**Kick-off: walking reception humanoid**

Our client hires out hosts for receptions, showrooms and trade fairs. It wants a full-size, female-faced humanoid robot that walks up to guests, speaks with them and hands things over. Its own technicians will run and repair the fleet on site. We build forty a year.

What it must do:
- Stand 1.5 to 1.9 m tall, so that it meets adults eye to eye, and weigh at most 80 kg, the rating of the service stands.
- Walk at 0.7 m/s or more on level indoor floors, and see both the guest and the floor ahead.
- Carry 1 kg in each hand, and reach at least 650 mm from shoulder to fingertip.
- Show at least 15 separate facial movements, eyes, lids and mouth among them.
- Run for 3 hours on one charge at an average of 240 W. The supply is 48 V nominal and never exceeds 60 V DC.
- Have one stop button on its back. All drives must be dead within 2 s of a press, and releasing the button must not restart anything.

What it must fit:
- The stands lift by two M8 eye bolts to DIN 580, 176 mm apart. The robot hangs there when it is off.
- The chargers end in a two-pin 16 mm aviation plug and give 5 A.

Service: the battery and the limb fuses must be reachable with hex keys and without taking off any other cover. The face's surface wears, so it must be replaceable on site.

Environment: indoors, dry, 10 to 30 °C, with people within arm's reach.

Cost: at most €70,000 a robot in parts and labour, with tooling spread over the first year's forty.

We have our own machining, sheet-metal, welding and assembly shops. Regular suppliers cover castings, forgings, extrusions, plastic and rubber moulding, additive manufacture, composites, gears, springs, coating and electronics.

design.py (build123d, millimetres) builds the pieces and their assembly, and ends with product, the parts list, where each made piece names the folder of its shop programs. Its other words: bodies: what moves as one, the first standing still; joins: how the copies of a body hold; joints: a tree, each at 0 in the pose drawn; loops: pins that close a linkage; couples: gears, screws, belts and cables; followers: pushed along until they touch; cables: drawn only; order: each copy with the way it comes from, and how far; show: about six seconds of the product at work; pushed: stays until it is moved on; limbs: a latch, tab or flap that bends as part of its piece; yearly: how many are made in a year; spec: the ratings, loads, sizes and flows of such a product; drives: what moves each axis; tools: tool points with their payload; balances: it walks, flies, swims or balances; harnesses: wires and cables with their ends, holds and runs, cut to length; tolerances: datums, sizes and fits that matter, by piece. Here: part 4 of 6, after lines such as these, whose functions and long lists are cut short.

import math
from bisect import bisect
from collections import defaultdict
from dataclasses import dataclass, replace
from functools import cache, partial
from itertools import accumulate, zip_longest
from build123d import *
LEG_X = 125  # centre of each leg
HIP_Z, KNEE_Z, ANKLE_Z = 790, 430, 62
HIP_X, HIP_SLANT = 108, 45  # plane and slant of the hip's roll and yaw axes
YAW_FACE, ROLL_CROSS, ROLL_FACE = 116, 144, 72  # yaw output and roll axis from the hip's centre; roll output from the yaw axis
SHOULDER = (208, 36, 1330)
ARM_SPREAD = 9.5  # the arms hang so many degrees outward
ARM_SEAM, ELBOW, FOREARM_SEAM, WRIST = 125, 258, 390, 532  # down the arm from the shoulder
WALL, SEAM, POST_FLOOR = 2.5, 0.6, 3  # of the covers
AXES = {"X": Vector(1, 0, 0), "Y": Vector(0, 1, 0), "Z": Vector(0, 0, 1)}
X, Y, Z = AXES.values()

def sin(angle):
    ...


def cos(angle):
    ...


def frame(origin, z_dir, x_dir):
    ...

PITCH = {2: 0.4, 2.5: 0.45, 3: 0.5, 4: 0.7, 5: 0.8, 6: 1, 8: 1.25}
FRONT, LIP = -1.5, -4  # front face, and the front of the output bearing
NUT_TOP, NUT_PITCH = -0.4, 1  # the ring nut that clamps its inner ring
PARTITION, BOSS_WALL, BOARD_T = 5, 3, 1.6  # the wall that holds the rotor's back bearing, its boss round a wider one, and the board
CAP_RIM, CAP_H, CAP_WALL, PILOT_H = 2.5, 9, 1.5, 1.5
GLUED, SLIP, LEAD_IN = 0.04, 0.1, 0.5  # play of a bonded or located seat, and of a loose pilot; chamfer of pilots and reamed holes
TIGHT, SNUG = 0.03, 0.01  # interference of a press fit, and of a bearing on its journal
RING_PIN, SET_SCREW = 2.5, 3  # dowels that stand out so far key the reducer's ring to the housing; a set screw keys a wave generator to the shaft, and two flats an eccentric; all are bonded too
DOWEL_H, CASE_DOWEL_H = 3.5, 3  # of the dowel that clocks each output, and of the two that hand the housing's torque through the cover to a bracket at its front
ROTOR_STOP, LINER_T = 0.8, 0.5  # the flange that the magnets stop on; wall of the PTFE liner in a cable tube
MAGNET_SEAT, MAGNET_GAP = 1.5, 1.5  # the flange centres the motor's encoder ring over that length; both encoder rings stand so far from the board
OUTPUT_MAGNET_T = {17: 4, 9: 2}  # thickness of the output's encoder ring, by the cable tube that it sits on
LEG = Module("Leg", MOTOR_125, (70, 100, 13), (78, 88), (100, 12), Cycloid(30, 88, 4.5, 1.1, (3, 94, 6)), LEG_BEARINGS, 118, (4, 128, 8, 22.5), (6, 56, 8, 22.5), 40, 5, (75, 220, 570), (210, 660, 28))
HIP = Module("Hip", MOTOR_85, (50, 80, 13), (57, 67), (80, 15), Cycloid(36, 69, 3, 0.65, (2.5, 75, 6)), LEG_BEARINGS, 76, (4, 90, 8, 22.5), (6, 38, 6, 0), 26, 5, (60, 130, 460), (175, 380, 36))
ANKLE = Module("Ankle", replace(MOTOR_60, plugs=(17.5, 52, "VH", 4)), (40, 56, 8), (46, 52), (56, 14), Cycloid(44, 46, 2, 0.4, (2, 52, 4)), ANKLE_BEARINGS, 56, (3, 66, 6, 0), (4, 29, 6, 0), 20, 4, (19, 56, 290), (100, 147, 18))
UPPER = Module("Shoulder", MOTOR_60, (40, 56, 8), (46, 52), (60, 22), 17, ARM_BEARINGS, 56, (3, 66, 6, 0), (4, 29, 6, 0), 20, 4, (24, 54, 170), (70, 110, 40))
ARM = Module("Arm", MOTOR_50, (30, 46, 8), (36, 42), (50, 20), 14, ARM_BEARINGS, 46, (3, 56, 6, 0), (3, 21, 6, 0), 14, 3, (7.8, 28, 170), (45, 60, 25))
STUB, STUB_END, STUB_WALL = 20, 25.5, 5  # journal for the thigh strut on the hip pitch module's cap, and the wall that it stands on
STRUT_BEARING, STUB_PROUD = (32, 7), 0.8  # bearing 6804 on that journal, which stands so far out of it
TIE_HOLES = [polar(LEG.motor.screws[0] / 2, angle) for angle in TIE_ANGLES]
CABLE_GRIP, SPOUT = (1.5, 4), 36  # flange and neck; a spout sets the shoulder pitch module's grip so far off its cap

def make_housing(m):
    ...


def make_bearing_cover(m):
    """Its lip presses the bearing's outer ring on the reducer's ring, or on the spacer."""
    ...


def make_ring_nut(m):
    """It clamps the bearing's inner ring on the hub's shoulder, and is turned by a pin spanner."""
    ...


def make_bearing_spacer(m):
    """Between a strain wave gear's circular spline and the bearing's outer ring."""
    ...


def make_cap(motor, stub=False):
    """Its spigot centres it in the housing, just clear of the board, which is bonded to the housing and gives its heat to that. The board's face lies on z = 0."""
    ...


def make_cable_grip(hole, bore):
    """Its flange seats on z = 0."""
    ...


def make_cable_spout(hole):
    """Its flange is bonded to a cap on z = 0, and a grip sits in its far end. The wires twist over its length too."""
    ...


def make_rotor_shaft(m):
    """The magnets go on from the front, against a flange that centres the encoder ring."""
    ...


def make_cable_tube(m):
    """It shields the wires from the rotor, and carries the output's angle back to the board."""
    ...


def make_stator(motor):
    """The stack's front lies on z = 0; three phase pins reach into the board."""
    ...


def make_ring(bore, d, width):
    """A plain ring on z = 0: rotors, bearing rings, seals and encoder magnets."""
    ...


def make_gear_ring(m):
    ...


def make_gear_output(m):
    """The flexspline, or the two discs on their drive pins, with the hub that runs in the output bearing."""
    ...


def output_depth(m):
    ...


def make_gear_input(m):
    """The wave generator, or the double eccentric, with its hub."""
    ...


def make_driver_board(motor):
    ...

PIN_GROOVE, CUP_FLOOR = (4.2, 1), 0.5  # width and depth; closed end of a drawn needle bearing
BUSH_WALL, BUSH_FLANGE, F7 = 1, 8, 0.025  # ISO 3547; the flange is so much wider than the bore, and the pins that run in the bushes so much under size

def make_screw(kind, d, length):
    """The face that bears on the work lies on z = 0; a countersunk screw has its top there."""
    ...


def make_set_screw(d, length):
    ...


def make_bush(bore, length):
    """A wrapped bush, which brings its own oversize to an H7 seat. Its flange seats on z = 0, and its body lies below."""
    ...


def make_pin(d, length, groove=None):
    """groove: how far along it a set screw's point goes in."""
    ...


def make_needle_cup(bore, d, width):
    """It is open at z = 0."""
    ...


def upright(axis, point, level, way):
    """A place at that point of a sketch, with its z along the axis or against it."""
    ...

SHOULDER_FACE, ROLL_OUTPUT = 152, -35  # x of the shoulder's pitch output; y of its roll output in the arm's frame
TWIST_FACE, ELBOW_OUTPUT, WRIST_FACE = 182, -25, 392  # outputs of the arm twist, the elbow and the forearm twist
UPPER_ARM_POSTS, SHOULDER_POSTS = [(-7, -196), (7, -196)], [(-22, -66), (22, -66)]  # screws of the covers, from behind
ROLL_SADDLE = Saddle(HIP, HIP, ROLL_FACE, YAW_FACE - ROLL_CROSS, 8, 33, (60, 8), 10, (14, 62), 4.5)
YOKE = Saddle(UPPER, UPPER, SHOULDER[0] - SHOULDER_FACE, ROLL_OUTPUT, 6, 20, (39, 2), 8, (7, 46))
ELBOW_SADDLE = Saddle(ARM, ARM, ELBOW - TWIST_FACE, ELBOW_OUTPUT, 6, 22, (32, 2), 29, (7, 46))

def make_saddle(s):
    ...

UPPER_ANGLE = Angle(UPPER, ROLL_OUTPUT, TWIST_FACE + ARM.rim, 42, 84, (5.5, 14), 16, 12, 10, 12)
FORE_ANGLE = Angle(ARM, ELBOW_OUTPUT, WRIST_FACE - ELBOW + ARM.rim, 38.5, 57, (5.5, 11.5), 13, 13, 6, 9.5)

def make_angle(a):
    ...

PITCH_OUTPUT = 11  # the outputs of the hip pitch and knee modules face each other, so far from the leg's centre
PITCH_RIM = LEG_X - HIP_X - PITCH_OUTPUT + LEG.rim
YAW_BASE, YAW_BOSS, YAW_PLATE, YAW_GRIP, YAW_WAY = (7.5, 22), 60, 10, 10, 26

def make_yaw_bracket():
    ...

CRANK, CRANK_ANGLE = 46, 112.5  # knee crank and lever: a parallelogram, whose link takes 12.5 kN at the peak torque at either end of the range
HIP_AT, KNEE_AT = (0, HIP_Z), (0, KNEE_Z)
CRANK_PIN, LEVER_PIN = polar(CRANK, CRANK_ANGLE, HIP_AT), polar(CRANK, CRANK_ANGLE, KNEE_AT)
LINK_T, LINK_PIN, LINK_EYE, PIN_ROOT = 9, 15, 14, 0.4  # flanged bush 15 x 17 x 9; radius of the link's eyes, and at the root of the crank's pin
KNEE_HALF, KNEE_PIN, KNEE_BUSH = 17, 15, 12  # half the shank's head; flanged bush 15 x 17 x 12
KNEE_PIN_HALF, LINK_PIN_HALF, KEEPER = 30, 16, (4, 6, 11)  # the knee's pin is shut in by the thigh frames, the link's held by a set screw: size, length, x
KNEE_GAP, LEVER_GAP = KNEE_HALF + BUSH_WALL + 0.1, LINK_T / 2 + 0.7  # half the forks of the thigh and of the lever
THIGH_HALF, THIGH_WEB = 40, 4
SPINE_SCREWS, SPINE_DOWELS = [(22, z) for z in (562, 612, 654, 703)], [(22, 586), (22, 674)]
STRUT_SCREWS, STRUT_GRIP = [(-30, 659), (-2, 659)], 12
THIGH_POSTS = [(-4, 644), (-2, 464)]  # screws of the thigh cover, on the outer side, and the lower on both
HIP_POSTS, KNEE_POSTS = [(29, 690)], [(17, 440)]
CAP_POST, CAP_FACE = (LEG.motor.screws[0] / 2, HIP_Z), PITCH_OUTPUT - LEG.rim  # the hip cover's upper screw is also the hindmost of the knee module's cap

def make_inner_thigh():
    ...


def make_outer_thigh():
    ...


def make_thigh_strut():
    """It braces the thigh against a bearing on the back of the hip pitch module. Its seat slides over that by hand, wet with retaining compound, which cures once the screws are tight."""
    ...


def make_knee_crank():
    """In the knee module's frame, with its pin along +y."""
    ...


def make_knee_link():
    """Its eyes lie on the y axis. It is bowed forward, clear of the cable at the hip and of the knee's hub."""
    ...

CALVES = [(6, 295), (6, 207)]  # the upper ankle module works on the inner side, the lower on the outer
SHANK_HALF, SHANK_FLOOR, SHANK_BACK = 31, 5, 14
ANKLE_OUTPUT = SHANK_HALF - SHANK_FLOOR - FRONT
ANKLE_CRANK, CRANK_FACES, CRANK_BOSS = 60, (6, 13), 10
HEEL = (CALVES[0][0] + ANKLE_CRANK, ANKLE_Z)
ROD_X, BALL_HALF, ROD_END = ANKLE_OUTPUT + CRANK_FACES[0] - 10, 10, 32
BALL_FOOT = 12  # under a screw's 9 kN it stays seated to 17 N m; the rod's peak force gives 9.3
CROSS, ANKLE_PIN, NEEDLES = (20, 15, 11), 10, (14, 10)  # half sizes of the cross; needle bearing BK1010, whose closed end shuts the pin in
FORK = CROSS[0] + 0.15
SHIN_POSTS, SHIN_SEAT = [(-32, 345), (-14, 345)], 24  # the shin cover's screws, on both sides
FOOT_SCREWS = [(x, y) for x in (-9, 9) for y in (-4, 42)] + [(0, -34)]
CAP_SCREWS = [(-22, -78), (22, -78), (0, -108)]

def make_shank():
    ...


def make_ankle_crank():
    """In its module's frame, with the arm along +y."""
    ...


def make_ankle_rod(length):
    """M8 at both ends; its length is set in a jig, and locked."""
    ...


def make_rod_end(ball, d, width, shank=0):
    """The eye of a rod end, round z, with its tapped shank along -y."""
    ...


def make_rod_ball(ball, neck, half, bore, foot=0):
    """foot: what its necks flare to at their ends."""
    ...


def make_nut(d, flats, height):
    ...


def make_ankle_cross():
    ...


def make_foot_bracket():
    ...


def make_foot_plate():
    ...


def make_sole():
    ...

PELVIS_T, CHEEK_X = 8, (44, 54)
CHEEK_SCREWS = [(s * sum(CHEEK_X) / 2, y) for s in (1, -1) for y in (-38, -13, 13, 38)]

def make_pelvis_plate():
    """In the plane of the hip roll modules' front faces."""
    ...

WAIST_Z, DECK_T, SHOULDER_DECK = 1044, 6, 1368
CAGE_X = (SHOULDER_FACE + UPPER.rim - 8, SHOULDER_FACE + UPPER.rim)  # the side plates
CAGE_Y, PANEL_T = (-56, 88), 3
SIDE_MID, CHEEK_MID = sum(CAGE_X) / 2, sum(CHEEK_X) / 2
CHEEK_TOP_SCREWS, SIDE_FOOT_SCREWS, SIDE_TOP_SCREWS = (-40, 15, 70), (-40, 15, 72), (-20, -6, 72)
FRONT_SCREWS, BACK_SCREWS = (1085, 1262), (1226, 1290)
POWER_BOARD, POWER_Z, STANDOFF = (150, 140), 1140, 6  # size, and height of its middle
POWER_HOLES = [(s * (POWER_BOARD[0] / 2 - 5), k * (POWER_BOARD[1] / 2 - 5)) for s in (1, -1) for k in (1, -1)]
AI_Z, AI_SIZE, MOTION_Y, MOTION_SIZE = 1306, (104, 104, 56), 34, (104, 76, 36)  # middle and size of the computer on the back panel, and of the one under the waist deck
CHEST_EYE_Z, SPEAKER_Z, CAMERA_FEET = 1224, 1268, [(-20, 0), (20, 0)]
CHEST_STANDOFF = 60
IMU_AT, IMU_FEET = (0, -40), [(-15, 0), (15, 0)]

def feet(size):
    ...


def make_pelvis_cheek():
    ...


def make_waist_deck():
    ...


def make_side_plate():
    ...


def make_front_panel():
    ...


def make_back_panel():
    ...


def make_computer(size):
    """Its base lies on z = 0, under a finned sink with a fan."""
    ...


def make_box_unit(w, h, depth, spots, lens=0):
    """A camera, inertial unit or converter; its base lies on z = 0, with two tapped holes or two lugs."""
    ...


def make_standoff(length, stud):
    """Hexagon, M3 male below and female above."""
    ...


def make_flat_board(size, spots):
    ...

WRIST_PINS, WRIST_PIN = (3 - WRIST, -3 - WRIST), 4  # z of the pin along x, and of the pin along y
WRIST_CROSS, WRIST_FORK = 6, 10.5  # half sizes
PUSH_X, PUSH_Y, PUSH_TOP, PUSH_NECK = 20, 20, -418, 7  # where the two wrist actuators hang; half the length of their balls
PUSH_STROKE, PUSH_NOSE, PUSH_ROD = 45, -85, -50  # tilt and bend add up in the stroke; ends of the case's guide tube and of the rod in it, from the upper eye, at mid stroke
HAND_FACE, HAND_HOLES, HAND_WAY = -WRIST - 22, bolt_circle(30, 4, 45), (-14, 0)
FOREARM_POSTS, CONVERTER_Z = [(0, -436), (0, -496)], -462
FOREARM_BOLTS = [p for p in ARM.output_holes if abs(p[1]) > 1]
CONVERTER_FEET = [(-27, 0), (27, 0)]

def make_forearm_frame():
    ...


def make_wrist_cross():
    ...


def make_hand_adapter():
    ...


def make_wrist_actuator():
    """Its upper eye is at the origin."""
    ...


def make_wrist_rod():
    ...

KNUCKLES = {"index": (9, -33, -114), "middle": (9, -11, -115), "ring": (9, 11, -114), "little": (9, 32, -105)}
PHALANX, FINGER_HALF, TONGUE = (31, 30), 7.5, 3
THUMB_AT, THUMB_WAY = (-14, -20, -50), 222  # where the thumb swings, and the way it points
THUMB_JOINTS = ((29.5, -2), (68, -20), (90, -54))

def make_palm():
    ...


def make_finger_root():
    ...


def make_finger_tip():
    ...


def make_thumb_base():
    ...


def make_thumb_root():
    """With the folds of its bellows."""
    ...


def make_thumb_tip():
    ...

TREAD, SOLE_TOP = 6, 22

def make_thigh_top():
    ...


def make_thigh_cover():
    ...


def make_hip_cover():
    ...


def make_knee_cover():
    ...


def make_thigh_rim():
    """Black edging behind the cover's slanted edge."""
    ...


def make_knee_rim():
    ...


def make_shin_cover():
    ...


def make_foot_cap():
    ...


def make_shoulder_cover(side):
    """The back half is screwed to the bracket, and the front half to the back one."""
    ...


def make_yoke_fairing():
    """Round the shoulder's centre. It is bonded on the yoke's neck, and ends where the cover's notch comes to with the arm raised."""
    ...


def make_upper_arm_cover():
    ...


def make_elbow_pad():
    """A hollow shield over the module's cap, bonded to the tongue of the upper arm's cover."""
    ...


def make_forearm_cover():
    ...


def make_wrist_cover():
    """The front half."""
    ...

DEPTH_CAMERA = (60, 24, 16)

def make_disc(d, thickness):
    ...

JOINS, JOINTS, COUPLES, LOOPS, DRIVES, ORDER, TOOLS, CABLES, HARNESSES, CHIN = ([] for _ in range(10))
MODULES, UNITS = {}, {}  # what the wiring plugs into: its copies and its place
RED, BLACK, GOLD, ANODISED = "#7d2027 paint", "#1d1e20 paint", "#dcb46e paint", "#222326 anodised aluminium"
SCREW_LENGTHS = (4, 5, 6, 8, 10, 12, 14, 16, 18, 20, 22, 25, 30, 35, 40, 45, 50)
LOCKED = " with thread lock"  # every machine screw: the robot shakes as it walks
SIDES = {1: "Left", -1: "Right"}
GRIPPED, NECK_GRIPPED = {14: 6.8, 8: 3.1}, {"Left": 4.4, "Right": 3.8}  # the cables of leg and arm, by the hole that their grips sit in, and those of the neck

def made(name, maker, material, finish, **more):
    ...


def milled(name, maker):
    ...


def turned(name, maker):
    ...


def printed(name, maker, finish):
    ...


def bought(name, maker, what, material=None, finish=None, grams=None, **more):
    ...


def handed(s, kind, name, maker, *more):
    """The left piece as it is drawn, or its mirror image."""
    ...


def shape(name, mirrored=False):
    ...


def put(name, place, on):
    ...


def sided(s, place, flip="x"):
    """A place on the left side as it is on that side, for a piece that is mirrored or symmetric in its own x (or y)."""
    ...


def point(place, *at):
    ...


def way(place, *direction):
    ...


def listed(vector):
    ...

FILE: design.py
def step(steps, what, direction, travel, then=None):
    """Pieces come in along a direction; where room is short, they first come along another."""
    route = {"path": [listed(direction * travel), listed(then)]} if then else {"from": listed(direction), "travel": travel}
    steps.append({"put": [what] if isinstance(what, str) else list(what), **route})


def group(steps, name, inner):
    steps.append({"group": name, "steps": inner})
    return "@" + name


def fit(steps, name, place, on, direction, travel, *joins, then=None):
    """Puts one copy in its place, joined to others: (copy, how)."""
    copy = put(name, place, on)
    if steps:
        step(steps, copy, direction, travel, then)
    else:
        steps.append({"put": [copy]})
    JOINS.extend([copy, other, how] for other, how in joins)
    return copy


def tapped(d, points, z0, z1):
    return [{"male": False, "d": d, "pitch": PITCH[d], "from": [x, y, z0], "to": [x, y, z1]} for x, y in points]


def screws(steps, kind, d, room, place, points, on, axis="Z", level=0, side=1, travel=None, then=None):
    """Screws at those points of a sketch, with their heads on that side of the level; the longest that the room takes."""
    length = room if kind == "TAPPING" else max(v for v in SCREW_LENGTHS if v <= room)
    size = f"{d}x{length}" if kind == "TAPPING" else f"M{d}x{length}"
    title = {"ISO4762": "Cap screw", "ISO7380": "Button screw", "ISO10642": "Countersunk screw", "TAPPING": "Tapping screw"}[kind]
    name = bought(f"{title} {size}{'' if kind == 'TAPPING' else LOCKED}", partial(make_screw, kind, d, length), f"{kind} {size}", finish="blackened steel")
    out = AXES[axis] * side
    spots = [place * upright(axis, p, level, side) for p in points]
    placed = [put(name, spot, on) for spot in spots]
    step(steps, placed, way(place, *out), travel or length + 2, then)
    return placed


def dowel(d, length):
    return bought(f"Dowel pin {d}x{length}", partial(make_pin, d, length), f"ISO2338 {d}x{length}")


def pivot(d, length, groove=None, under=0):
    what = f"hardened and ground pin {d} {'f7' if under else 'h6'} x {length}, 60 HRC{', with a groove for a set screw' if groove else ''}"
    return bought(f"Pivot pin {d}x{length}", partial(make_pin, d - under, length, groove), what, "bearing steel", "ground steel", round(d * d * length * 0.0061, 1))


def cable_grip(steps, hole, place, on, base, bore=None):
    """It takes the pull and the twist of a cable that crosses a joint. Returns its copy and its middle."""
    title, bore = (f"Cable grip {hole}x{bore}", bore) if bore else (f"Cable grip {hole}", GRIPPED[hole])
    name = bought(title, partial(make_cable_grip, hole, bore), f"slit rubber cable bush with a flange, for a {hole} mm hole, bore {bore}", "rubber CR", "black rubber", round(hole * hole / 200, 1))
    return fit(steps, name, place, on, way(place, 0, 0, 1), 6, (base, "glue")), place * Pos(0, 0, (CABLE_GRIP[0] - CABLE_GRIP[1]) / 2)


def disc_magnet(name, size):
    d, thickness = size
    return bought(name, partial(make_disc, *size), f"neodymium disc magnet {d} x {thickness}", "neodymium", "nickel", round(d * d * thickness * 0.0059, 1))


def set_screw(d, length):
    return bought(f"Set screw M{d}x{length}{LOCKED}", partial(make_set_screw, d, length), f"ISO4026 M{d}x{length}", finish="blackened steel")


def bush(bore, length):
    return bought(f"Bush {bore}x{length}", partial(make_bush, bore, length), f"flanged composite bush {bore} x {bore + 2 * BUSH_WALL} x {length}, flange {bore + BUSH_FLANGE}",
                  "mild steel strip with sintered bronze and PTFE lining", "grey steel", round(bore * (length + 4) * 0.025, 1))


def bearing_rings(title, what, bore, d, width, place, outer_on, inner_on):
    mid = (bore + d) / 2
    return [put(bought(f"{title} {kind} ring", partial(make_ring, a, b, width), what, "bearing steel", "ground steel", round((b * b - a * a) * width * 0.0052, 1)), place, on)
            for kind, a, b, on in (("outer", mid + 0.1, d, outer_on), ("inner", bore, mid - 0.1, inner_on))]


def ball_bearing(steps, name, bore, d, width, place, outer_on, inner_on, direction, travel=12):
    rings = bearing_rings(f"Bearing {name}", f"sealed ball bearing {name}, {bore} x {d} x {width}", bore, d, width, place, outer_on, inner_on)
    step(steps, rings, direction, travel)
    return rings


def hinge(name, on, moves, at, axis, limits=None, s=1, kind="hinge", **more):
    """A joint as it lies on the left side; the same value gives the mirrored move on the right."""
    turn_axis = (axis[0], s * axis[1], s * axis[2]) if kind != "slide" else (s * axis[0], axis[1], axis[2])
    JOINTS.append({"name": name, "type": kind, "on": on, "moves": moves, "at": listed((s * at[0], at[1], at[2])), "axis": listed(turn_axis), **({"range": list(limits)} if limits else {}), **more})


def drive(joint, by, rating, **more):
    DRIVES.append({"joint": joint, "by": list(by), **dict(zip(("rated", "peak", "speed"), rating)), "brake": False, **more})


def module(steps, m, name, place, case, out, follows=None, clock=0, stub=False, board=None, spout=False):
    """Builds a module as a group. case and out are the bodies on its two sides; its rotor follows that joint."""
    motor, rotor, inner, front, back = m.motor, f"{name} rotor", [], way(place, 0, 0, 1), way(place, 0, 0, -1)
    at = lambda z: place * Pos(0, 0, z)
    size, own = f"{motor.stator} x {motor.stack}", "Ankle" if m is ANKLE else None
    frameless = f"frameless torque motor {size}, bore {motor.bore}, {motor.torque} N m, 48 V"
    if m.wave:
        reducer, names = f"strain wave reducer, short cup set {m.reducer} with output hub, {m.ratio} to 1, {m.rating[0]} N m", ("circular spline", "flexspline", "wave generator")
    else:
        c, names = m.reducer, ("pin ring", "cycloid discs", "eccentric")
        reducer = f"cycloidal reducer {m.gear[0]} x {m.gear[1]}, assembled, with output hub and a {m.bearings[0][0]} for its input, {c.pins} pins of {c.pin} on {c.circle}, throw {c.throw}, {m.ratio} to 1, {m.rating[0]} N m"
    housing = fit(inner, turned(f"{m.name} housing", partial(make_housing, m)), place, case, back, 0)
    outer_ring, inner_ring = ball_bearing(inner, *m.bearings[1], at(m.boss), case, rotor, back, 40)
    stator = fit(inner, bought(f"Stator {motor.name}", partial(make_stator, motor), frameless, "laminated steel and copper", "copper", motor.grams[0]), at(m.stack), case, back, 40, (housing, "glue"))
    spindle = []
    shaft = fit(spindle, made(f"{m.name} rotor shaft", partial(make_rotor_shaft, m), "aluminium 7075-T6", "aluminium"), place, rotor, back, 0, (inner_ring, "press"))
    end = m.stack - motor.stack - 1
    magnets = fit(spindle, bought(f"Rotor {motor.name}", partial(make_ring, motor.bore, motor.gap - 1.2, motor.stack + 2), frameless, "steel ring with neodymium magnets", "nickel", motor.grams[1]), at(end), rotor, front, 60, (shaft, "glue"))
    # The motor's encoder ring has many poles, so that its field has died away at the two-pole ring of the output.
    inside, outside, thick = motor.encoder
    what = f"multipole encoder ring magnet {outside} x {inside} x {thick:g}, magnetised through its thickness, with as many poles as the rotor"
    fit(spindle, bought(f"Motor encoder ring {motor.name}", partial(make_ring, *motor.encoder), what, "bonded neodymium", "dark grey", round((outside ** 2 - inside ** 2) * thick * 0.0047, 1)),
        at(end - thick), rotor, back, 6, (magnets, "glue"))
    step(inner, group(inner, f"{name} spindle", spindle), back, 70)
    tap = {"male": False, "d": SET_SCREW, "pitch": PITCH[SET_SCREW], "from": listed(m.set_screw.position), "to": listed(point(m.set_screw, 0, 0, -SET_SCREW))}
    thread = lambda male: {"male": male, "d": m.hub, "pitch": NUT_PITCH, "from": [0, 0, NUT_TOP], "to": [0, 0, LIP]}
    gear_in = put(bought(f"{m.name} {names[2]}", partial(make_gear_input, m), reducer, "bearing steel", "bright steel", m.grams[2], **({"threads": [tap]} if m.wave else {})), place, rotor)
    gear_ring = put(bought(f"{m.name} {names[0]}", partial(make_gear_ring, m), reducer, "alloy steel", "grey steel", m.grams[0]), place, case)
    gear_out = put(bought(f"{m.name} {names[1]}", partial(make_gear_output, m), reducer, "alloy steel", "blackened steel", m.grams[1], threads=[*tapped(m.output[0], m.output_holes, 0, -output_depth(m)), thread(True)]),
                   place * Rot(0, 0, clock), out)
    if m.wave:
        step(inner, gear_in, front, 30)
        fit(inner, set_screw(SET_SCREW, SET_SCREW), place * m.set_screw, rotor, way(place * m.set_screw, 0, 0, 1), SET_SCREW + 1)
        step(inner, gear_ring, front, 30)
        fit(inner, made(f"{m.name} bearing spacer", partial(make_bearing_spacer, m), "aluminium 6061-T6", "aluminium"), place, case, front, 30, (housing, "glue"))
        nose = [{"put": [gear_out]}]
        pilot_outer, pilot_inner = ball_bearing(nose, *m.bearings[0], at(m.nest), out, rotor, back, 30)
        JOINS.append([pilot_outer, gear_out, "glue"])
    else:  # its maker sets the discs on their cams and in the ring; it goes in as one, over the shaft's flats
        pilot_outer, pilot_inner = bearing_rings(f"{m.name} input bearing", reducer, *m.bearings[0][1:], at(m.nest), out, rotor)
        nose = [{"put": [gear_out, gear_in, gear_ring, pilot_outer, pilot_inner]}]
    tube = fit(nose, made(f"{m.name} cable tube", partial(make_cable_tube, m), "aluminium 6061-T6", "aluminium"), place, out, back, 40, (gear_out, "glue"))
    if m is not ANKLE:  # no cable passes through that
        d, length = motor.tube - 2, math.ceil(-m.back - 1)
        liner = bought(f"{m.name} cable liner", partial(make_ring, d - 2 * LINER_T, d + TIGHT, length), f"PTFE tube {d} x {d - 2 * LINER_T:g}, {length} long", "PTFE", "white plastic", round(d * length * 0.0033, 1))
        fit(nose, liner, at(-1.7 - length), out, front, length + 2, (tube, "press"))
    (bore, d, width), mid = m.race, sum(m.race[:2]) / 2
    races = [put(bought(f"Output bearing {bore} {kind} ring", partial(make_ring, a, b, width), f"crossed roller bearing {bore} x {d} x {width}", "bearing steel", "ground steel", round((b * b - a * a) * width * 0.0057)), at(m.rollers), on)
             for kind, a, b, on in (("outer", mid + 0.1, d, case), ("inner", bore, mid - 0.1, out))]
    step(nose, races, front, 22)
    fit(nose, made(f"Ring nut M{m.hub}", partial(make_ring_nut, m), "steel C45", "blackened steel", threads=[thread(False)]), place * Rot(0, 0, clock), out, front, 9)
    step(inner, group(inner, f"{name} output", nose), front, 80)
    lid = []
    cover = fit(lid, turned(f"{m.name} bearing cover", partial(make_bearing_cover, m)), place, case, front, 0)
    seal = partial(make_ring, *m.nut, 2.5)
    fit(lid, bought(f"Lip seal {m.nut[0]}", seal, f"shaft seal {m.nut[0]} x {m.nut[1]} x 2.5", "rubber NBR", "black rubber", round(m.hub / 25, 1)), at(-3.4), case, front, 6, (cover, "press"))
    step(inner, group(inner, f"{name} cover", lid), front, 22)
    outside, thick = motor.tube + 6, OUTPUT_MAGNET_T[motor.tube]
    what = f"encoder ring magnet {outside} x {motor.tube} x {thick}, magnetised across"
    fit(inner, bought(f"Output encoder ring {motor.tube}", partial(make_ring, motor.tube + GLUED, outside, thick), what, "neodymium N42SH", "nickel", round((outside ** 2 - motor.tube ** 2) * thick * 0.0059, 1)),
        at(m.board + MAGNET_GAP), out, back, 10, (tube, "glue"))
    title = f"{board or own} driver board" if board or own else f"Driver board {motor.name}"
    board = fit(inner, made(title, partial(make_driver_board, motor), "FR4", "black"), at(m.board) * Rot(0, 180, 0), case, back, 8, (stator, "solder"), (housing, "glue"))
    title = "Hip pitch cap" if stub else f"{own} cap" if own else f"Module cap {motor.name}"
    rear = [] if stub else inner
    cap, strut_ring = fit(rear, turned(title, partial(make_cap, motor, stub)), at(m.back), case, back, 20), None
    if stub:  # the strut's bearing is pressed on while the cap is loose, with an anvil under the journal
        strut_ring, journal_ring = ball_bearing(rear, "6804", STUB, *STRUT_BEARING, at(m.back - STUB_END + STUB_PROUD), out, case, back)
        JOINS.append([journal_ring, cap, "press"])
        step(inner, group(inner, f"{name} cap", rear), back, 20)
    mouth = at(m.back - (STUB_END if stub else CAP_H)) * Rot(0, 180, 0)
    base = fit(inner, printed("Cable spout", partial(make_cable_spout, motor.way), "black plastic"), mouth, case, back, 6, (cap, "glue")) if spout else cap
    grip = cable_grip(inner, motor.way, mouth * Pos(0, 0, SPOUT * spout), case, base)
    JOINS.extend([[outer_ring, housing, "glue"], [gear_ring, housing, "glue"], [gear_in, shaft, "glue"], [pilot_inner, shaft, "press"]])
    MODULES[name] = {"kind": m, "place": place, "case": case, "steps": inner, "board": board, "cap": cap, "grip": grip, "housing": housing, "motor": (stator, magnets), "strut ring": strut_ring}
    joint = next(j for j in JOINTS if j["name"] == (follows or name))
    JOINTS.append({"name": rotor, "type": "hinge", "on": case, "moves": rotor, "at": listed(place.position), "axis": joint["axis"]})
    COUPLES.append({"follows": rotor, "drive": follows or name, "ratio": -m.ratio, "between": [gear_in, gear_out], "unit": True})
    return group(steps, f"{name} module", inner)


def front_mounted(steps, m, name, place, case, out, grip, kind="ISO4762", travel=90, spare=None, **more):
    """A module that is dowelled and screwed to a plate by its front face; the plate is so thick under the heads. spare: the place of a screw in its cap that comes later, with a cover."""
    built = module(steps, m, name, place, case, out, **more)
    spots = [p for p in m.motor.back_holes[::len(m.motor.back_holes) // 3] if not spare or math.dist(point(place, *p, m.rim), spare) > 1]
    screws(MODULES[name]["steps"], "ISO7380", 3, CAP_RIM + 6, place, spots, case, level=m.rim, side=-1)
    d, length = m.case_dowel
    for p in m.case_holes:
        fit(MODULES[name]["steps"], dowel(d, length), place * Pos(*p, FRONT + CASE_DOWEL_H - length), case, way(place, 0, 0, 1), length, (MODULES[name]["housing"], "glue"))
    step(steps, built, way(place, 0, 0, -1), travel)
    screws(steps, kind, m.front[0], grip + FRONT - m.face + 2 * m.front[0], place, m.front_holes, case, level=FRONT + grip)


def back_mounted(steps, m, name, place, case, out, grip, ties=None, travel=20, **more):
    """A module that is screwed to a ring or plate round its cap: from behind, or by long screws from the front at those ties."""
    built, own = module(steps, m, name, place, case, out, **more), MODULES[name]["steps"]
    screws(own, "ISO10642" if m is LEG else "ISO7380", m.front[0], FRONT - m.face + 2 * m.front[0], place, m.front_holes, case, level=FRONT)
    if ties:
        screws(own, "ISO7380", 3, CAP_RIM + 6, place, [p for p in m.motor.back_holes if not ties(p)], case, level=m.rim, side=-1)
    step(steps, built, way(place, 0, 0, 1), travel)
    if ties:
        screws(steps, "ISO4762", 3, m.face - m.rim + grip, place, list(filter(ties, TIE_HOLES)), case, level=m.face)
    else:
        screws(steps, "ISO4762", 3, grip + CAP_RIM + 6, place, m.motor.back_holes, case, level=m.rim - grip, side=-1, travel=24)


def on_output(steps, m, place, on, grip, kind="ISO4762", spots=None, travel=None):
    screws(steps, kind, m.output[0], grip + output_depth(m) - 1, place, spots or m.output_holes, on, level=grip, travel=travel)


def cover_screws(steps, place, on, axis, side, points, face, travel=70, depth=5):
    screws(steps, "ISO4762", 3, POST_FLOOR + depth, place, points, on, axis, face + side * POST_FLOOR, side, travel)


# ---------------------------------------------------------------- legs
UP_BACK, UP_FRONT = Vector(0, cos(HIP_SLANT), sin(HIP_SLANT)), Vector(0, -sin(HIP_SLANT), cos(HIP_SLANT))
HIP_CENTRE = Vector(HIP_X, 0, HIP_Z)
YAW_PLACE = frame(HIP_CENTRE + UP_BACK * YAW_FACE, -UP_BACK, X)
ROLL_PLACE = frame(HIP_CENTRE + UP_BACK * ROLL_CROSS + UP_FRONT * ROLL_FACE, -UP_FRONT, X)
LEG_PLACE = Pos(LEG_X, 0, 0)


def across(x, at, facing, up=Z):
    """A place on a sideways axis of the left leg, with its own y toward up."""
    return frame((LEG_X + x, *at), X * facing, up.cross(X * facing))


def shank_group(s, side):
    """The shank with the knee's link, its two modules, the ankle, the foot and the rods."""
    shank_on, cross_on, foot_on, leg, steps = f"{side} shank", f"{side} ankle cross", f"{side} foot", sided(s, LEG_PLACE), []
    out = X * s
    shank = fit(steps, handed(s, milled, "shank", make_shank), leg, shank_on, Z, 0)
    fit(steps, pivot(KNEE_PIN, 2 * KNEE_PIN_HALF, under=F7), sided(s, across(-KNEE_PIN_HALF, KNEE_AT, 1)), shank_on, out, 65, (shank, "glue"))
    link, link_on, along = [], f"{side} knee link", frame((s * LEG_X - LINK_T / 2, *LEVER_PIN), X, Y)
    bar = fit(link, made("Knee link", make_knee_link, "alloy steel 42CrMo4", "blackened steel"), along, link_on, out, 0)
    for z in (0, HIP_Z - KNEE_Z):
        fit(link, bush(LINK_PIN, LINK_T), along * Pos(0, z, LINK_T - BUSH_WALL), link_on, X, 10, (bar, "press"))
    step(steps, group(steps, link_on, link), Z, 40)
    fit(steps, pivot(LINK_PIN, 2 * LINK_PIN_HALF, LINK_PIN_HALF + KEEPER[2], F7), sided(s, across(-LINK_PIN_HALF, LEVER_PIN, 1)), shank_on, out, 36, (shank, "glue"))
    top = (LEG_X + KEEPER[2], LEVER_PIN[0] - (LINK_PIN - F7) / 2 + PIN_GROOVE[1] - KEEPER[1], LEVER_PIN[1])
    fit(steps, set_screw(*KEEPER[:2]), sided(s, frame(top, -Y, X)), shank_on, -Y, 12)
    needles = bought("Needle bearing BK1010", partial(make_needle_cup, ANKLE_PIN + 0.04, *NEEDLES), "needle bearing BK1010 with a closed end, 10 x 14 x 10", "bearing steel", "ground steel", 4.3)
    foot = []
    plate = fit(foot, milled("Foot plate", make_foot_plate), leg, foot_on, Z, 0)
    bracket = fit(foot, milled("Foot bracket", make_foot_bracket), leg, foot_on, Z, 20)
    screws(foot, "ISO4762", 4, 16, leg, FOOT_SCREWS, foot_on, level=SOLE_TOP - 8, side=-1)
    cup = lambda k: fit(foot, needles, leg * frame((0, k * (CROSS[1] + 0.15), ANKLE_Z), Y * k, X), foot_on, -Y, 12, (bracket, "press"))
    cup(1)  # by a ram through the front eye
    cross = fit(foot, made("Ankle cross", make_ankle_cross, "alloy steel 42CrMo4", "blackened steel"), leg * Pos(0, 0, ANKLE_Z), cross_on, Z, 30)
    fit(foot, pivot(ANKLE_PIN, 48), leg * frame((0, -24, ANKLE_Z), Y, X), cross_on, -Y, 55, (cross, "press"))
    cup(-1)
    fit(foot, printed("Foot cap", make_foot_cap, RED), leg, foot_on, Z, 40)
    screws(foot, "TAPPING", 2.9, 13, leg, CAP_SCREWS, foot_on, level=SOLE_TOP - 4, side=-1)
    fit(foot, made("Sole", make_sole, "rubber NR", "black rubber"), leg, foot_on, -Z, 10, (plate, "glue"))
    step(steps, group(steps, f"{side} foot", foot), -Z, 60)
    for k in (1, -1):
        fit(steps, pivot(ANKLE_PIN, 24), sided(s, across(k * (ANKLE_PIN / 2 + 0.2), (0, ANKLE_Z), k)), cross_on, out * k, 30, (cross, "press"))
        fit(steps, needles, sided(s, across(k * FORK, (0, ANKLE_Z), k)), shank_on, out * k, 12, (shank, "press"))
    hinge(f"{side} ankle pitch", shank_on, cross_on, (LEG_X, 0, ANKLE_Z), (1, 0, 0), (-30, 25), s)
    hinge(f"{side} ankle roll", cross_on, foot_on, (LEG_X, 0, ANKLE_Z), (0, 1, 0), (-20, 20), s)
    for (y, z), k, level in zip(CALVES[::-1], (1, -1), ("lower", "upper")):
        name, crank_on, rod_on = f"{side} {level} ankle crank", f"{side} {level} ankle crank", f"{side} {level} ankle rod"
        place = sided(s, across(k * ANKLE_OUTPUT, (y, z), k, Y))
        hinge(name, shank_on, crank_on, (LEG_X, y, z), (1, 0, 0), None, s)
        front_mounted(steps, ANKLE, name, place, shank_on, crank_on, SHANK_FLOOR, "ISO7380")
        fit(steps, milled("Ankle crank", make_ankle_crank), place, crank_on, out * k, 12)
        on_output(steps, ANKLE, place, crank_on, CRANK_FACES[1] - 4.2)
        rod, length = [], z - ANKLE_Z
        fit(rod, made(f"{level.title()} ankle rod", partial(make_ankle_rod, length - 2 * ROD_END + 24), "stainless steel 303", "blackened steel"), sided(s, Pos(LEG_X + k * ROD_X, HEEL[0], ANKLE_Z + ROD_END - 12)), rod_on, Z, 0)
        what = f"female rod end M8 with a long-necked ball, bore 6, end faces {BALL_FOOT} across, 22 degrees of tilt"
        for height, up, on in ((z, Z, crank_on), (ANKLE_Z, -Z, foot_on)):
            eye = sided(s, across(k * ROD_X, (HEEL[0], height), 1, up))
            fit(rod, bought("Lock nut M8", partial(make_nut, 8, 13, 4), "ISO4035 M8", finish="blackened steel"), eye * frame((0, -ROD_END, 0), -Y, X), rod_on, up, 20)
            threads = [{"male": False, "d": 8, "pitch": PITCH[8], "from": [0, -ROD_END, 0], "to": [0, 14 - ROD_END, 0]}]
            pair = [put(bought("Ankle rod end", partial(make_rod_end, 15, 24, 8, ROD_END), what, "steel", "blackened steel", 36, threads=threads), eye, rod_on),
                    put(bought("Ankle rod end ball", partial(make_rod_ball, 15, 8.6, BALL_HALF, 6.1, BALL_FOOT), what, "bearing steel", "ground steel", 11), eye, on)]
            step(rod, pair, up, 16)
        step(steps, group(steps, rod_on, rod), Y, 30)
        screws(steps, "ISO4762", 6, 2 * BALL_HALF + CRANK_BOSS, leg, [(HEEL[0], z)], crank_on, "X", s * k * (ROD_X - BALL_HALF), -s * k)
        screws(steps, "ISO4762", 6, 2 * BALL_HALF + 10, leg, [HEEL], foot_on, "X", s * k * (ROD_X + BALL_HALF), s * k)
        hinge(rod_on, crank_on, rod_on, (LEG_X + k * ROD_X, HEEL[0], z), (0, 0, 1), None, s, "ball")
        LOOPS.append({"between": [rod_on, foot_on], "type": "ball", "at": [s * (LEG_X + k * ROD_X), *HEEL], "axis": [1, 0, 0]})
    drive(f"{side} ankle pitch", MODULES[f"{side} upper ankle crank"]["motor"], (2 * ANKLE.rating[0], 2 * ANKLE.rating[1], 260), **{"with": f"{side} ankle roll"})
    drive(f"{side} ankle roll", MODULES[f"{side} lower ankle crank"]["motor"], (15, 44, 290), **{"with": f"{side} ankle pitch"})
    return steps


def leg_covers(s):
    side, leg = SIDES[s].lower(), sided(s, LEG_PLACE)
    thigh_on, shank_on, front = f"{side} thigh", f"{side} shank", []
    cover = fit(front, handed(s, printed, "thigh cover", make_thigh_cover, RED), leg, thigh_on, Y, 0)
    fit(front, handed(s, printed, "thigh top", make_thigh_top, RED), leg, thigh_on, Vector(s, -0.6, 0.5).normalized(), 40, (cover, "glue"))
    fit(front, handed(s, printed, "thigh rim", make_thigh_rim, BLACK), leg, thigh_on, Y, 15, (cover, "glue"), then=X * s * 20 + Y * 130)
    fit(front, printed("Knee rim", make_knee_rim, BLACK), leg, thigh_on, Y, 30, (cover, "glue"), then=Vector(0, 50, -30))
    step(ORDER, group(ORDER, f"{side} thigh cover", front), Z, 4, -Y * 160)
    cover_screws(ORDER, leg, thigh_on, "X", s, THIGH_POSTS, s * THIGH_HALF, 40)
    cover_screws(ORDER, leg, thigh_on, "X", -s, THIGH_POSTS[1:], -s * THIGH_HALF, 24)
    for k, name, maker in ((1, "Knee cover A", make_knee_cover), (-1, "Knee cover B", partial(shape, "Knee cover A", True))):
        fit(ORDER, printed(name, maker, RED), leg, thigh_on, X * k, 30)
        cover_screws(ORDER, leg, thigh_on, "X", k, KNEE_POSTS, k * THIGH_HALF, 24)
    fit(ORDER, handed(s, printed, "hip cover", make_hip_cover, RED), leg, thigh_on, X * s, 35, then=Y * 150)
    cover_screws(ORDER, leg, thigh_on, "X", s, HIP_POSTS, s * THIGH_HALF, 40)
    cover_screws(ORDER, leg, thigh_on, "X", s, [CAP_POST], s * CAP_FACE, 30, CAP_RIM + 6.5)
    fit(ORDER, handed(s, printed, "shin cover", make_shin_cover, RED), leg, shank_on, -Y, 80)
    for k in (1, -1):
        cover_screws(ORDER, leg, shank_on, "X", k, SHIN_POSTS, k * SHIN_SEAT, 30)


def build_leg(s):
    side = SIDES[s].lower()
    leg, out = sided(s, LEG_PLACE), X * s
    roll_on, yaw_on, thigh_on, crank_on, link_on, shank_on = (f"{side} {name}" for name in ("hip roll bracket", "hip yaw bracket", "thigh", "knee crank", "knee link", "shank"))
    roll, yaw, pitch = sided(s, ROLL_PLACE), sided(s, YAW_PLACE), sided(s, across(-PITCH_OUTPUT, HIP_AT, 1))
    hinge(f"{side} hip roll", "trunk", roll_on, tuple(ROLL_PLACE.position), tuple(UP_FRONT), (-20, 40), s)
    hinge(f"{side} hip yaw", roll_on, yaw_on, tuple(YAW_PLACE.position), tuple(UP_BACK), (-45, 45), s)
    hinge(f"{side} hip pitch", yaw_on, thigh_on, (LEG_X, *HIP_AT), (1, 0, 0), (-90, 90), s)
    hinge(f"{side} knee", thigh_on, shank_on, (LEG_X, *KNEE_AT), (1, 0, 0), (0, 135), s)
    hinge(crank_on, thigh_on, crank_on, (LEG_X, *HIP_AT), (1, 0, 0), None, s)
    hinge(link_on, crank_on, link_on, (LEG_X, *CRANK_PIN), (1, 0, 0), None, s)
    LOOPS.append({"between": [link_on, shank_on], "at": [s * LEG_X, *LEVER_PIN], "axis": [1, 0, 0]})

    front_mounted(ORDER, HIP, f"{side} hip roll", roll, "trunk", roll_on, PELVIS_T - 4.2)
    fit(ORDER, milled("Hip roll bracket", partial(make_saddle, ROLL_SADDLE)), yaw, roll_on, -UP_FRONT, 20)
    on_output(ORDER, HIP, roll, roll_on, ROLL_SADDLE.grip)
    front_mounted(ORDER, HIP, f"{side} hip yaw", yaw, roll_on, yaw_on, ROLL_SADDLE.plate - 4.2, clock=90 - 90 * s)
    bracket = fit(ORDER, milled("Hip yaw bracket", make_yaw_bracket), sided(s, YAW_PLACE, "y"), yaw_on, -UP_BACK, 20)
    UNITS[f"{side} yaw grip"] = cable_grip(ORDER, HIP.motor.way, sided(s, YAW_PLACE * frame((PITCH_RIM - YAW_PLATE, 0, YAW_WAY), -X, Y)), yaw_on, bracket)
    on_output(ORDER, HIP, yaw, yaw_on, YAW_GRIP)
    facing = way(pitch, 1, 0, 0).dot(Y)
    back_mounted(ORDER, LEG, f"{side} hip pitch", pitch, yaw_on, thigh_on, YAW_PLATE, lambda p: facing * p[0] + p[1] > -1, 32, stub=True)
    inner = fit(ORDER, handed(s, milled, "inner thigh frame", make_inner_thigh), leg, thigh_on, out, 40)
    on_output(ORDER, LEG, pitch, thigh_on, PITCH_OUTPUT - LINK_T / 2 - 0.5, "ISO10642")
    for p in SPINE_DOWELS:
        fit(ORDER, dowel(6, 20), sided(s, across(-11, p, 1)), thigh_on, out, 15, (inner, "press"))
    fit(ORDER, bush(KNEE_PIN, KNEE_BUSH), sided(s, across(-KNEE_GAP, KNEE_AT, 1)), thigh_on, out, 14, (inner, "press"))
    fit(ORDER, handed(s, milled, "thigh strut", make_thigh_strut), leg, thigh_on, -out, 12, (MODULES[f"{side} hip pitch"]["strut ring"], "glue"))
    screws(ORDER, "ISO4762", 6, STRUT_GRIP + 14, leg, STRUT_SCREWS, thigh_on, "X", s * (STRUT_GRIP - THIGH_HALF), s, 55)

    lower = []
    outer = fit(lower, handed(s, milled, "outer thigh frame", make_outer_thigh), leg, thigh_on, out, 0)
    fit(lower, bush(KNEE_PIN, KNEE_BUSH), sided(s, across(KNEE_GAP, KNEE_AT, -1)), thigh_on, -out, 14, (outer, "press"))
    front_mounted(lower, LEG, f"{side} knee", sided(s, across(PITCH_OUTPUT, HIP_AT, -1, -Z)), thigh_on, crank_on, 3.3, spare=point(leg, s * CAP_FACE, *CAP_POST),
                  follows=crank_on, clock=s * (90 - CRANK_ANGLE), board="Knee")
    arm = sided(s, across(PITCH_OUTPUT, HIP_AT, -1, Vector(0, cos(CRANK_ANGLE), sin(CRANK_ANGLE))))
    fit(lower, made("Knee crank", make_knee_crank, "alloy steel 42CrMo4", "blackened steel"), arm, crank_on, -out, 12)
    on_output(lower, LEG, arm, crank_on, PITCH_OUTPUT - LINK_T / 2 - 0.2, "ISO10642")
    step(lower, group(lower, f"{side} shank", shank_group(s, side)), -out, 60)
    step(ORDER, group(ORDER, f"{side} lower leg", lower), out, 100)
    screws(ORDER, "ISO4762", 6, 20, leg, SPINE_SCREWS, thigh_on, "X", s * 10, s, 60)
    for joint, m in ((f"{side} hip roll", HIP), (f"{side} hip yaw", HIP), (f"{side} hip pitch", LEG), (f"{side} knee", LEG)):
        drive(joint, MODULES[joint]["motor"], m.rating)


# ---------------------------------------------------------------- arms
ARM_PLACE = Pos(*SHOULDER) * Rot(0, -ARM_SPREAD, 0)
HAND = "five-fingered hand with six lead screw actuators and finger links, absolute position sensors, CAN, 24 V 2 A, 540 g"


def arm_hinge(s, name, on, moves, at, axis, limits=None, kind="hinge", place=ARM_PLACE):
    hinge(name, on, moves, tuple(point(place, *at)), tuple(way(place, *axis)), limits, s, kind)


def build_hand(s, side, on):
    """Returns the copies of the bought hand."""
    place = ARM_PLACE * Pos(0, 0, HAND_FACE)
    rubber = lambda name, maker, grams: bought(name, maker, HAND, "aluminium and rubber", "#26272a plastic", grams)
    palm = put(bought(f"{SIDES[s]} palm", make_palm if s > 0 else partial(shape, "Left palm", True), HAND, "aluminium and rubber", "#26272a plastic", 370, threads=tapped(3, HAND_HOLES, 0, -8)), sided(s, place), on)
    parts = [palm]

    def digit(name, parent, spot, joints, makers, limits, ratio, rating):
        root_on, tip_on = f"{side} {name}", f"{side} {name} tip"
        root, tip = (put(rubber(*maker), sided(s, spot * Pos(*shift), "y"), body_) for (*maker, shift), body_ in zip(makers, (root_on, tip_on)))
        arm_hinge(s, root_on, parent, root_on, joints[0], (0, 1, 0), limits, place=spot)
        arm_hinge(s, tip_on, root_on, tip_on, joints[1], (0, 1, 0), place=spot)
        COUPLES.append({"follows": tip_on, "drive": root_on, "ratio": ratio, "between": [tip, root], "unit": True})
        drive(root_on, (parts[-1] if name == "thumb" else palm, root), rating)
        parts.extend([root, tip])

    for name, knuckle in KNUCKLES.items():
        middle = (0, 0, -PHALANX[0])
        digit(f"{name} finger", on, place * Pos(*knuckle), ((0, 0, 0), middle), (("Finger root", make_finger_root, 14, (0, 0, 0)), ("Finger tip", make_finger_tip, 10, middle)), (0, 88), 0.95, (0.75, 1.1, 260))
    spot, swing_on = place * Pos(*THUMB_AT) * Rot(0, 0, THUMB_WAY), f"{side} thumb swing"
    parts.append(put(rubber("Thumb base", make_thumb_base, 34), sided(s, spot, "y"), swing_on))
    arm_hinge(s, swing_on, on, swing_on, (0, 0, 0), (0, 0, 1), (-45, 30), place=spot)
    drive(swing_on, (palm, parts[-1]), (0.8, 1.2, 107))
    digit("thumb", swing_on, spot, [(x, 0, z) for x, z in THUMB_JOINTS[:2]], (("Thumb root", make_thumb_root, 24, (0, 0, 0)), ("Thumb tip", make_thumb_tip, 16, (0, 0, 0))), (0, 36), 0.6, (1.2, 1.7, 70))
    TOOLS.append({"on": palm, "at": listed(point(sided(s, place), -s * 8, 0, -84)), "payload_kg": 1})
    return parts

def wrist_group(s, side):
    """The forearm's frame with the wrist, its two actuators and the hand."""
    fore_on, cross_on, hand_on, steps = f"{side} wrist frame", f"{side} wrist cross", f"{side} hand", []
    even, arm = sided(s, ARM_PLACE, "y"), sided(s, ARM_PLACE)
    out, down = way(even, 1, 0, 0), way(arm, 0, 0, -1)
    fit(steps, milled("Forearm frame", make_forearm_frame), even, fore_on, Z, 0)
    cross = fit(steps, made("Wrist cross", make_wrist_cross, "steel C45", "blackened steel"), even * Pos(0, 0, -WRIST), cross_on, down, 20)
    fit(steps, dowel(WRIST_PIN, 20), even * frame((-10, 0, WRIST_PINS[0]), X, Y), cross_on, -out, 24, (cross, "press"))
    hand = []
    fit(hand, milled("Hand adapter", make_hand_adapter), even, hand_on, Z, 0)
    step(hand, build_hand(s, side, hand_on), down, 10)
    screws(hand, "ISO7380", 3, 10, even, HAND_HOLES, hand_on, level=HAND_FACE + 5)
    unit = even * frame((-WRIST_FORK, 0, CONVERTER_Z), -X, Z)
    UNITS[f"{side} converter"] = fit(steps, bought("Forearm converter", partial(make_box_unit, 44, 24, 12, CONVERTER_FEET), "DC converter 48 V to 24 V, 100 W, with a CAN hub and three outlets, fused 1, 1 and 2 A", "aluminium", "black plastic", 28), unit, fore_on, -out, 10), unit
    screws(steps, "ISO7380", 3, 8, unit, CONVERTER_FEET, fore_on, level=3)
    arm_hinge(s, f"{side} wrist tilt", fore_on, cross_on, (0, 0, WRIST_PINS[0]), (1, 0, 0), (-35, 35))
    arm_hinge(s, f"{side} wrist bend", cross_on, hand_on, (0, 0, WRIST_PINS[1]), (0, 1, 0), (-35, 35))

    def finish(later):
        step(later, group(later, f"{side} hand", hand), down, 30)
        fit(later, dowel(WRIST_PIN, 20), even * frame((0, -10, WRIST_PINS[1]), Y, X), cross_on, -Y, 24, (cross, "press"))
        what = f"micro linear servo with a lead screw and two ball eyes, absolute position sensor, CAN, 24 V, {PUSH_STROKE} mm stroke, 130 N"
        for k, name, joint, other in ((-1, "front", "bend", "tilt"), (1, "back", "tilt", "bend")):
            case_on, rod_on, top = f"{side} {name} wrist actuator", f"{side} {name} wrist rod", (PUSH_X, k * PUSH_Y, PUSH_TOP)
            spot = sided(s, ARM_PLACE * Pos(*top))
            parts = [put(bought("Wrist actuator", make_wrist_actuator, what, "aluminium", "black plastic", 37), spot, case_on), put(bought("Wrist actuator rod", make_wrist_rod, what, "stainless steel", "blackened steel", 9), spot, rod_on)]
            ball = bought("Wrist actuator ball", partial(make_rod_ball, 8, 4, PUSH_NECK, 2.6), what, "bearing steel", "blackened steel", 2)
            ends = ((PUSH_TOP, fore_on), (WRIST_PINS[1], hand_on))
            step(later, parts + [put(ball, sided(s, ARM_PLACE * frame((PUSH_X, k * PUSH_Y, z), Y, X)), on) for z, on in ends], Y * k, 20)
            for z, on in ends:
                screws(later, "ISO4762", 2.5, 20, arm, [(s * PUSH_X, z)], on, "Y", k * (PUSH_Y + PUSH_NECK), k)
            arm_hinge(s, case_on, fore_on, case_on, top, (0, 0, 1), kind="ball")
            arm_hinge(s, rod_on, case_on, rod_on, top, (0, 0, -1), kind="slide")
            LOOPS.append({"between": [rod_on, hand_on], "type": "ball", "at": listed(point(arm, s * PUSH_X, k * PUSH_Y, WRIST_PINS[1])), "axis": [0, 1, 0]})
            drive(f"{side} wrist {joint}", parts, (3, 5, 115), **{"with": f"{side} wrist {other}"})
            UNITS[case_on] = parts[0], spot
    return steps, finish


def build_arm(s):
    side, arm = SIDES[s].lower(), sided(s, ARM_PLACE)
    yoke_on, upper_on, elbow_on, fore_on, wrist_on = (f"{side} {name}" for name in ("shoulder yoke", "upper arm", "elbow bracket", "forearm", "wrist frame"))
    names = [f"{side} {name}" for name in ("shoulder pitch", "shoulder roll", "arm twist", "elbow", "forearm twist")]
    out, down = way(arm, s, 0, 0), way(arm, 0, 0, -1)
    pitch = MODULES[names[0]]["place"]
    roll = sided(s, Pos(*SHOULDER) * frame((0, ROLL_OUTPUT, 0), -Y, Z))
    eye = sided(s, ARM_PLACE * frame((0, ROLL_OUTPUT, 0), -Y, X))
    twist = sided(s, ARM_PLACE * frame((0, 0, -TWIST_FACE), -Z, Y))
    elbow = sided(s, ARM_PLACE * frame((ELBOW_OUTPUT, 0, -ELBOW), -X, -Y))
    wrist = sided(s, ARM_PLACE * frame((0, 0, -WRIST_FACE), -Z, X))
    hinge(names[1], yoke_on, upper_on, SHOULDER, (0, -1, 0), (-ARM_SPREAD, 110 - ARM_SPREAD), s)
    arm_hinge(s, names[2], upper_on, elbow_on, (0, 0, -TWIST_FACE), (0, 0, 1), (-90, 90))
    arm_hinge(s, names[3], elbow_on, fore_on, (0, 0, -ELBOW), (-1, 0, 0), (0, 120))
    arm_hinge(s, names[4], fore_on, wrist_on, (0, 0, -WRIST_FACE), (0, 0, 1), (-90, 90))

    upper = []  # from the shoulder's eye down, built on the bench
    fit(upper, milled("Upper arm bracket", partial(make_angle, UPPER_ANGLE)), eye, upper_on, Z, 0)
    back_mounted(upper, ARM, names[2], twist, upper_on, elbow_on, UPPER_ANGLE.collar, clock=180)
    neck = []
    fit(neck, milled("Elbow bracket", partial(make_saddle, ELBOW_SADDLE)), elbow, elbow_on, Z, 0)
    sleeve = fit(neck, handed(s, printed, "upper arm cover", make_upper_arm_cover, RED), arm, elbow_on, -down, 60)
    cover_screws(neck, arm, elbow_on, "Y", 1, UPPER_ARM_POSTS, ELBOW_SADDLE.half, 26)
    step(upper, group(upper, f"{side} elbow bracket", neck), down, 70)
    on_output(upper, ARM, twist, elbow_on, ELBOW_SADDLE.grip, travel=60)
    front_mounted(upper, ARM, names[3], elbow, elbow_on, fore_on, ELBOW_SADDLE.plate - 3.2)
    fore = []
    fit(fore, milled("Forearm bracket", partial(make_angle, FORE_ANGLE)), elbow, fore_on, Z, 0)
    back_mounted(fore, ARM, names[4], wrist, fore_on, wrist_on, FORE_ANGLE.collar, clock=90 - 90 * s)
    fit(fore, handed(s, printed, "forearm cover", make_forearm_cover, RED), arm, fore_on, down, 110)
    cover_screws(fore, elbow, fore_on, "Z", 1, FORE_ANGLE.cover_screws, FORE_ANGLE.leg, 14)
    upper.extend([{"group": f"{side} forearm", "steps": fore}, {"put": [f"@{side} forearm"], "path": [listed(-out * 9), listed(down * 80)]}])
    on_output(upper, ARM, elbow, fore_on, FORE_ANGLE.grip)
    frame_steps, finish = wrist_group(s, side)
    step(upper, group(upper, f"{side} wrist", frame_steps), down, 20)
    on_output(upper, ARM, wrist, wrist_on, 6, spots=FOREARM_BOLTS)
    finish(upper)

    fit(ORDER, milled("Shoulder yoke", partial(make_saddle, YOKE)), roll, yoke_on, X * s, 20)
    on_output(ORDER, UPPER, pitch * Rot(0, 0, 90), yoke_on, YOKE.grip, travel=60)
    front_mounted(ORDER, UPPER, names[1], roll, yoke_on, upper_on, YOKE.plate - 3.2, clock=s * (ARM_SPREAD - 90))
    step(ORDER, group(ORDER, f"{side} arm", upper), -Y, 12, X * s * 100)
    on_output(ORDER, UPPER, eye, upper_on, UPPER_ANGLE.grip)
    for name, m in zip(names, (UPPER, UPPER, ARM, ARM, ARM)):
        drive(name, MODULES[name]["motor"], m.rating)
    UNITS[f"{side} sleeve"] = sleeve, arm


def arm_covers(s):
    side, arm = SIDES[s].lower(), sided(s, ARM_PLACE)
    upper_on, wrist_on = f"{side} upper arm", f"{side} wrist frame"
    fit(ORDER, printed("Yoke fairing", make_yoke_fairing, BLACK), sided(s, Pos(*SHOULDER), "y"), f"{side} shoulder yoke", Vector(s, 0, 2).normalized(), 40, (f"Shoulder yoke-{1 + (s < 0)}", "glue"))
    fit(ORDER, handed(s, printed, "shoulder back", partial(make_shoulder_cover, 1), RED), arm, upper_on, Y, 70)
    cover_screws(ORDER, arm, upper_on, "Y", 1, UPPER_ANGLE.cover_screws, ROLL_OUTPUT - UPPER_ANGLE.inner, 90)
    fit(ORDER, handed(s, printed, "shoulder front", partial(make_shoulder_cover, -1), RED), arm, upper_on, -Y, 70)
    screws(ORDER, "TAPPING", 2.9, 13, arm, SHOULDER_POSTS, upper_on, "Y", 3, 1, 60)
    fit(ORDER, printed("Elbow pad", make_elbow_pad, RED), sided(s, ARM_PLACE, "y"), f"{side} elbow bracket", way(arm, s, 0, 0), 30, (UNITS[f"{side} sleeve"][0], "glue"))
    for k in (-1, 1):  # the front half of one arm is the back half of the other
        name, maker = ("Wrist cover A", make_wrist_cover) if k * s < 0 else ("Wrist cover B", partial(shape, "Wrist cover A", True))
        fit(ORDER, printed(name, maker, RED), arm * Rot(0, 0, 90 + 90 * k), wrist_on, Y * k, 50)
        cover_screws(ORDER, arm, wrist_on, "Y", k, FOREARM_POSTS, k * WRIST_CROSS, 45)


# ---------------------------------------------------------------- trunk
def plate(name, maker):
    return made(name, maker, "aluminium 6061-T6", ANODISED)


def standoffs(steps, length, place, points, on, stud=5):
    threads = [{"male": True, "d": 3, "pitch": PITCH[3], "from": [0, 0, 0], "to": [0, 0, -stud]}, *tapped(3, [(0, 0)], length, max(length - 7, 1))]
    name = bought(f"Standoff M3x{length}", partial(make_standoff, length, stud), f"hexagon standoff M3 x {length}, male to female, stud {stud} long", "brass", "brass", round(0.2 * length + 0.2, 1), threads=threads)
    step(steps, [put(name, place * Pos(*p, 0), on) for p in points], way(place, 0, 0, 1), stud + 3)


def inserts(steps, places, on, base):
    placed = [put(bought("Insert M3x6", partial(make_ring, 3, 4, -6), "INSERT M3x6"), place, on) for place in places]
    step(steps, placed, way(places[0], 0, 0, 1), 8)
    JOINS.extend([copy, base, "press"] for copy in placed)  # set in hot


def depth_camera(steps, key, place, grip, *route):
    camera = bought("Depth camera", partial(make_box_unit, *DEPTH_CAMERA, CAMERA_FEET), "stereo depth camera with two microphones, USB", "aluminium", "black plastic", 45, threads=tapped(3, CAMERA_FEET, 0, 7))
    UNITS[key] = fit(steps, camera, place, "trunk", *route), place
    screws(steps, "ISO7380", 3, grip + 6, place, CAMERA_FEET, "trunk", level=-grip, side=-1)


def computer(steps, name, size, what, grams, place):
    UNITS[name] = fit(steps, bought(name, partial(make_computer, size), what, "aluminium", "dark grey paint", grams, threads=tapped(3, feet(size), 0, 8)), place, "trunk", way(place, 0, 0, 1), 10), place


def build_pelvis():
    place = Pos(-HIP_X, 0, 0) * ROLL_PLACE
    fit(ORDER, milled("Pelvis plate", make_pelvis_plate), place, "trunk", Z, 0)
    for x in (CHEEK_X[0], -CHEEK_X[1]):
        fit(ORDER, plate("Pelvis cheek", make_pelvis_cheek), Pos(x, 0, 0), "trunk", UP_FRONT, 20)
    screws(ORDER, "ISO4762", 5, 12, place, CHEEK_SCREWS, "trunk", level=FRONT + PELVIS_T - 5.2)


def build_cage():
    cage, deck = [], Pos(0, 0, WAIST_Z)
    fit(cage, plate("Waist deck", make_waist_deck), deck, "trunk", Z, 0)
    for s, x in zip(SIDES, (CAGE_X[0], -CAGE_X[1])):  # each side plate gets its shoulder module on the bench
        wall, side = [], SIDES[s].lower()
        hinge(f"{side} shoulder pitch", "trunk", f"{side} shoulder yoke", SHOULDER, (-1, 0, 0), (-60, 170), s)
        fit(wall, plate("Side plate", make_side_plate), Pos(x, 0, 0), "trunk", Z, 0)
        back_mounted(wall, UPPER, f"{side} shoulder pitch", sided(s, frame((SHOULDER_FACE, *SHOULDER[1:]), X, Y)), "trunk", f"{side} shoulder yoke", CAGE_X[1] - CAGE_X[0], travel=60, clock=90 * s, spout=True)
        step(cage, group(cage, f"{side} side plate", wall), Z, 20)
    screws(cage, "ISO4762", 4, DECK_T + 8, deck, [(s * SIDE_MID, y) for s in (1, -1) for y in SIDE_FOOT_SCREWS], "trunk", side=-1)
    place = frame((*IMU_AT, WAIST_Z), -Z, X)
    UNITS["imu"] = fit(cage, bought("Inertial unit", partial(make_box_unit, 22, 22, 12, IMU_FEET), "inertial measurement unit, CAN, 12 V", "aluminium", "blue paint", 14), place, "trunk", -Z, 10), place
    screws(cage, "ISO7380", 3, 8, place, IMU_FEET, "trunk", level=3)
    place = frame((0, MOTION_Y, WAIST_Z), -Z, Y)
    computer(cage, "Motion computer", MOTION_SIZE, "real-time computer with CAN ports, sink and fan, 12 V 25 W", 400, place)
    screws(cage, "ISO10642", 3, DECK_T + 6, place, feet(MOTION_SIZE), "trunk", level=-DECK_T, side=-1)
    step(ORDER, group(ORDER, "cage", cage), Z, 40)
    screws(ORDER, "ISO10642", 5, DECK_T + 10, deck, [(s * CHEEK_MID, y) for s in (1, -1) for y in CHEEK_TOP_SCREWS], "trunk", level=DECK_T)


def build_electrics():
    front, face = [], frame((0, CAGE_Y[0] - PANEL_T, 0), -Y, X)
    fit(front, plate("Front panel", make_front_panel), Pos(0, CAGE_Y[0], 0), "trunk", Y, 0)
    standoffs(front, STANDOFF, face * Pos(0, POWER_Z, 0), POWER_HOLES, "trunk")
    place = face * Pos(0, POWER_Z, STANDOFF)
    UNITS["power"] = fit(front, made("Power board", partial(make_flat_board, POWER_BOARD, POWER_HOLES), "FR4", "black"), place, "trunk", -Y, 10), place
    screws(front, "ISO7380", 3, 6, place, POWER_HOLES, "trunk", level=BOARD_T)
    standoffs(front, CHEST_STANDOFF, face * Pos(0, CHEST_EYE_Z, 0), CAMERA_FEET, "trunk")
    for key, name, size, spots, z, lift, what, grams in (("chest camera", "Chest camera", (30, 22, 18), CAMERA_FEET, CHEST_EYE_Z, CHEST_STANDOFF, "wide-angle camera, USB", 22),
                                                         ("speaker", "Speaker", (38, 38, 18), [(-24, 0), (24, 0)], SPEAKER_Z, 0, "boxed loudspeaker 4 ohm 5 W", 45)):  # it sounds through the collar's opening
        place = face * Pos(0, z, lift)
        UNITS[key] = fit(front, bought(name, partial(make_box_unit, *size, spots, 14 if lift else 30), what, "plastic", "black plastic", grams), place, "trunk", -Y, 10), place
        screws(front, "ISO7380", 3, 8 if lift else 6, place, spots, "trunk", level=3)
    step(ORDER, group(ORDER, "front panel", front), -Y, 20)
    screws(ORDER, "ISO7380", 4, 10, face, [(s * SIDE_MID, z) for s in (1, -1) for z in FRONT_SCREWS], "trunk")
    back, face = [], frame((0, CAGE_Y[1] + PANEL_T, 0), Y, -X)
    fit(back, plate("Back panel", make_back_panel), Pos(0, CAGE_Y[1], 0), "trunk", Y, 0)
    computer(back, "AI computer", AI_SIZE, "AI computer with sink and fan, 19 V 60 W", 850, face * Pos(0, AI_Z, 0))
    screws(back, "ISO7380", 3, 8, face * Pos(0, AI_Z, 0), feet(AI_SIZE), "trunk", level=-PANEL_T, side=-1)
    step(ORDER, group(ORDER, "back panel", back), Y, 20)
    screws(ORDER, "ISO7380", 4, 10, face, [(s * SIDE_MID, z) for s in (1, -1) for z in BACK_SCREWS], "trunk")
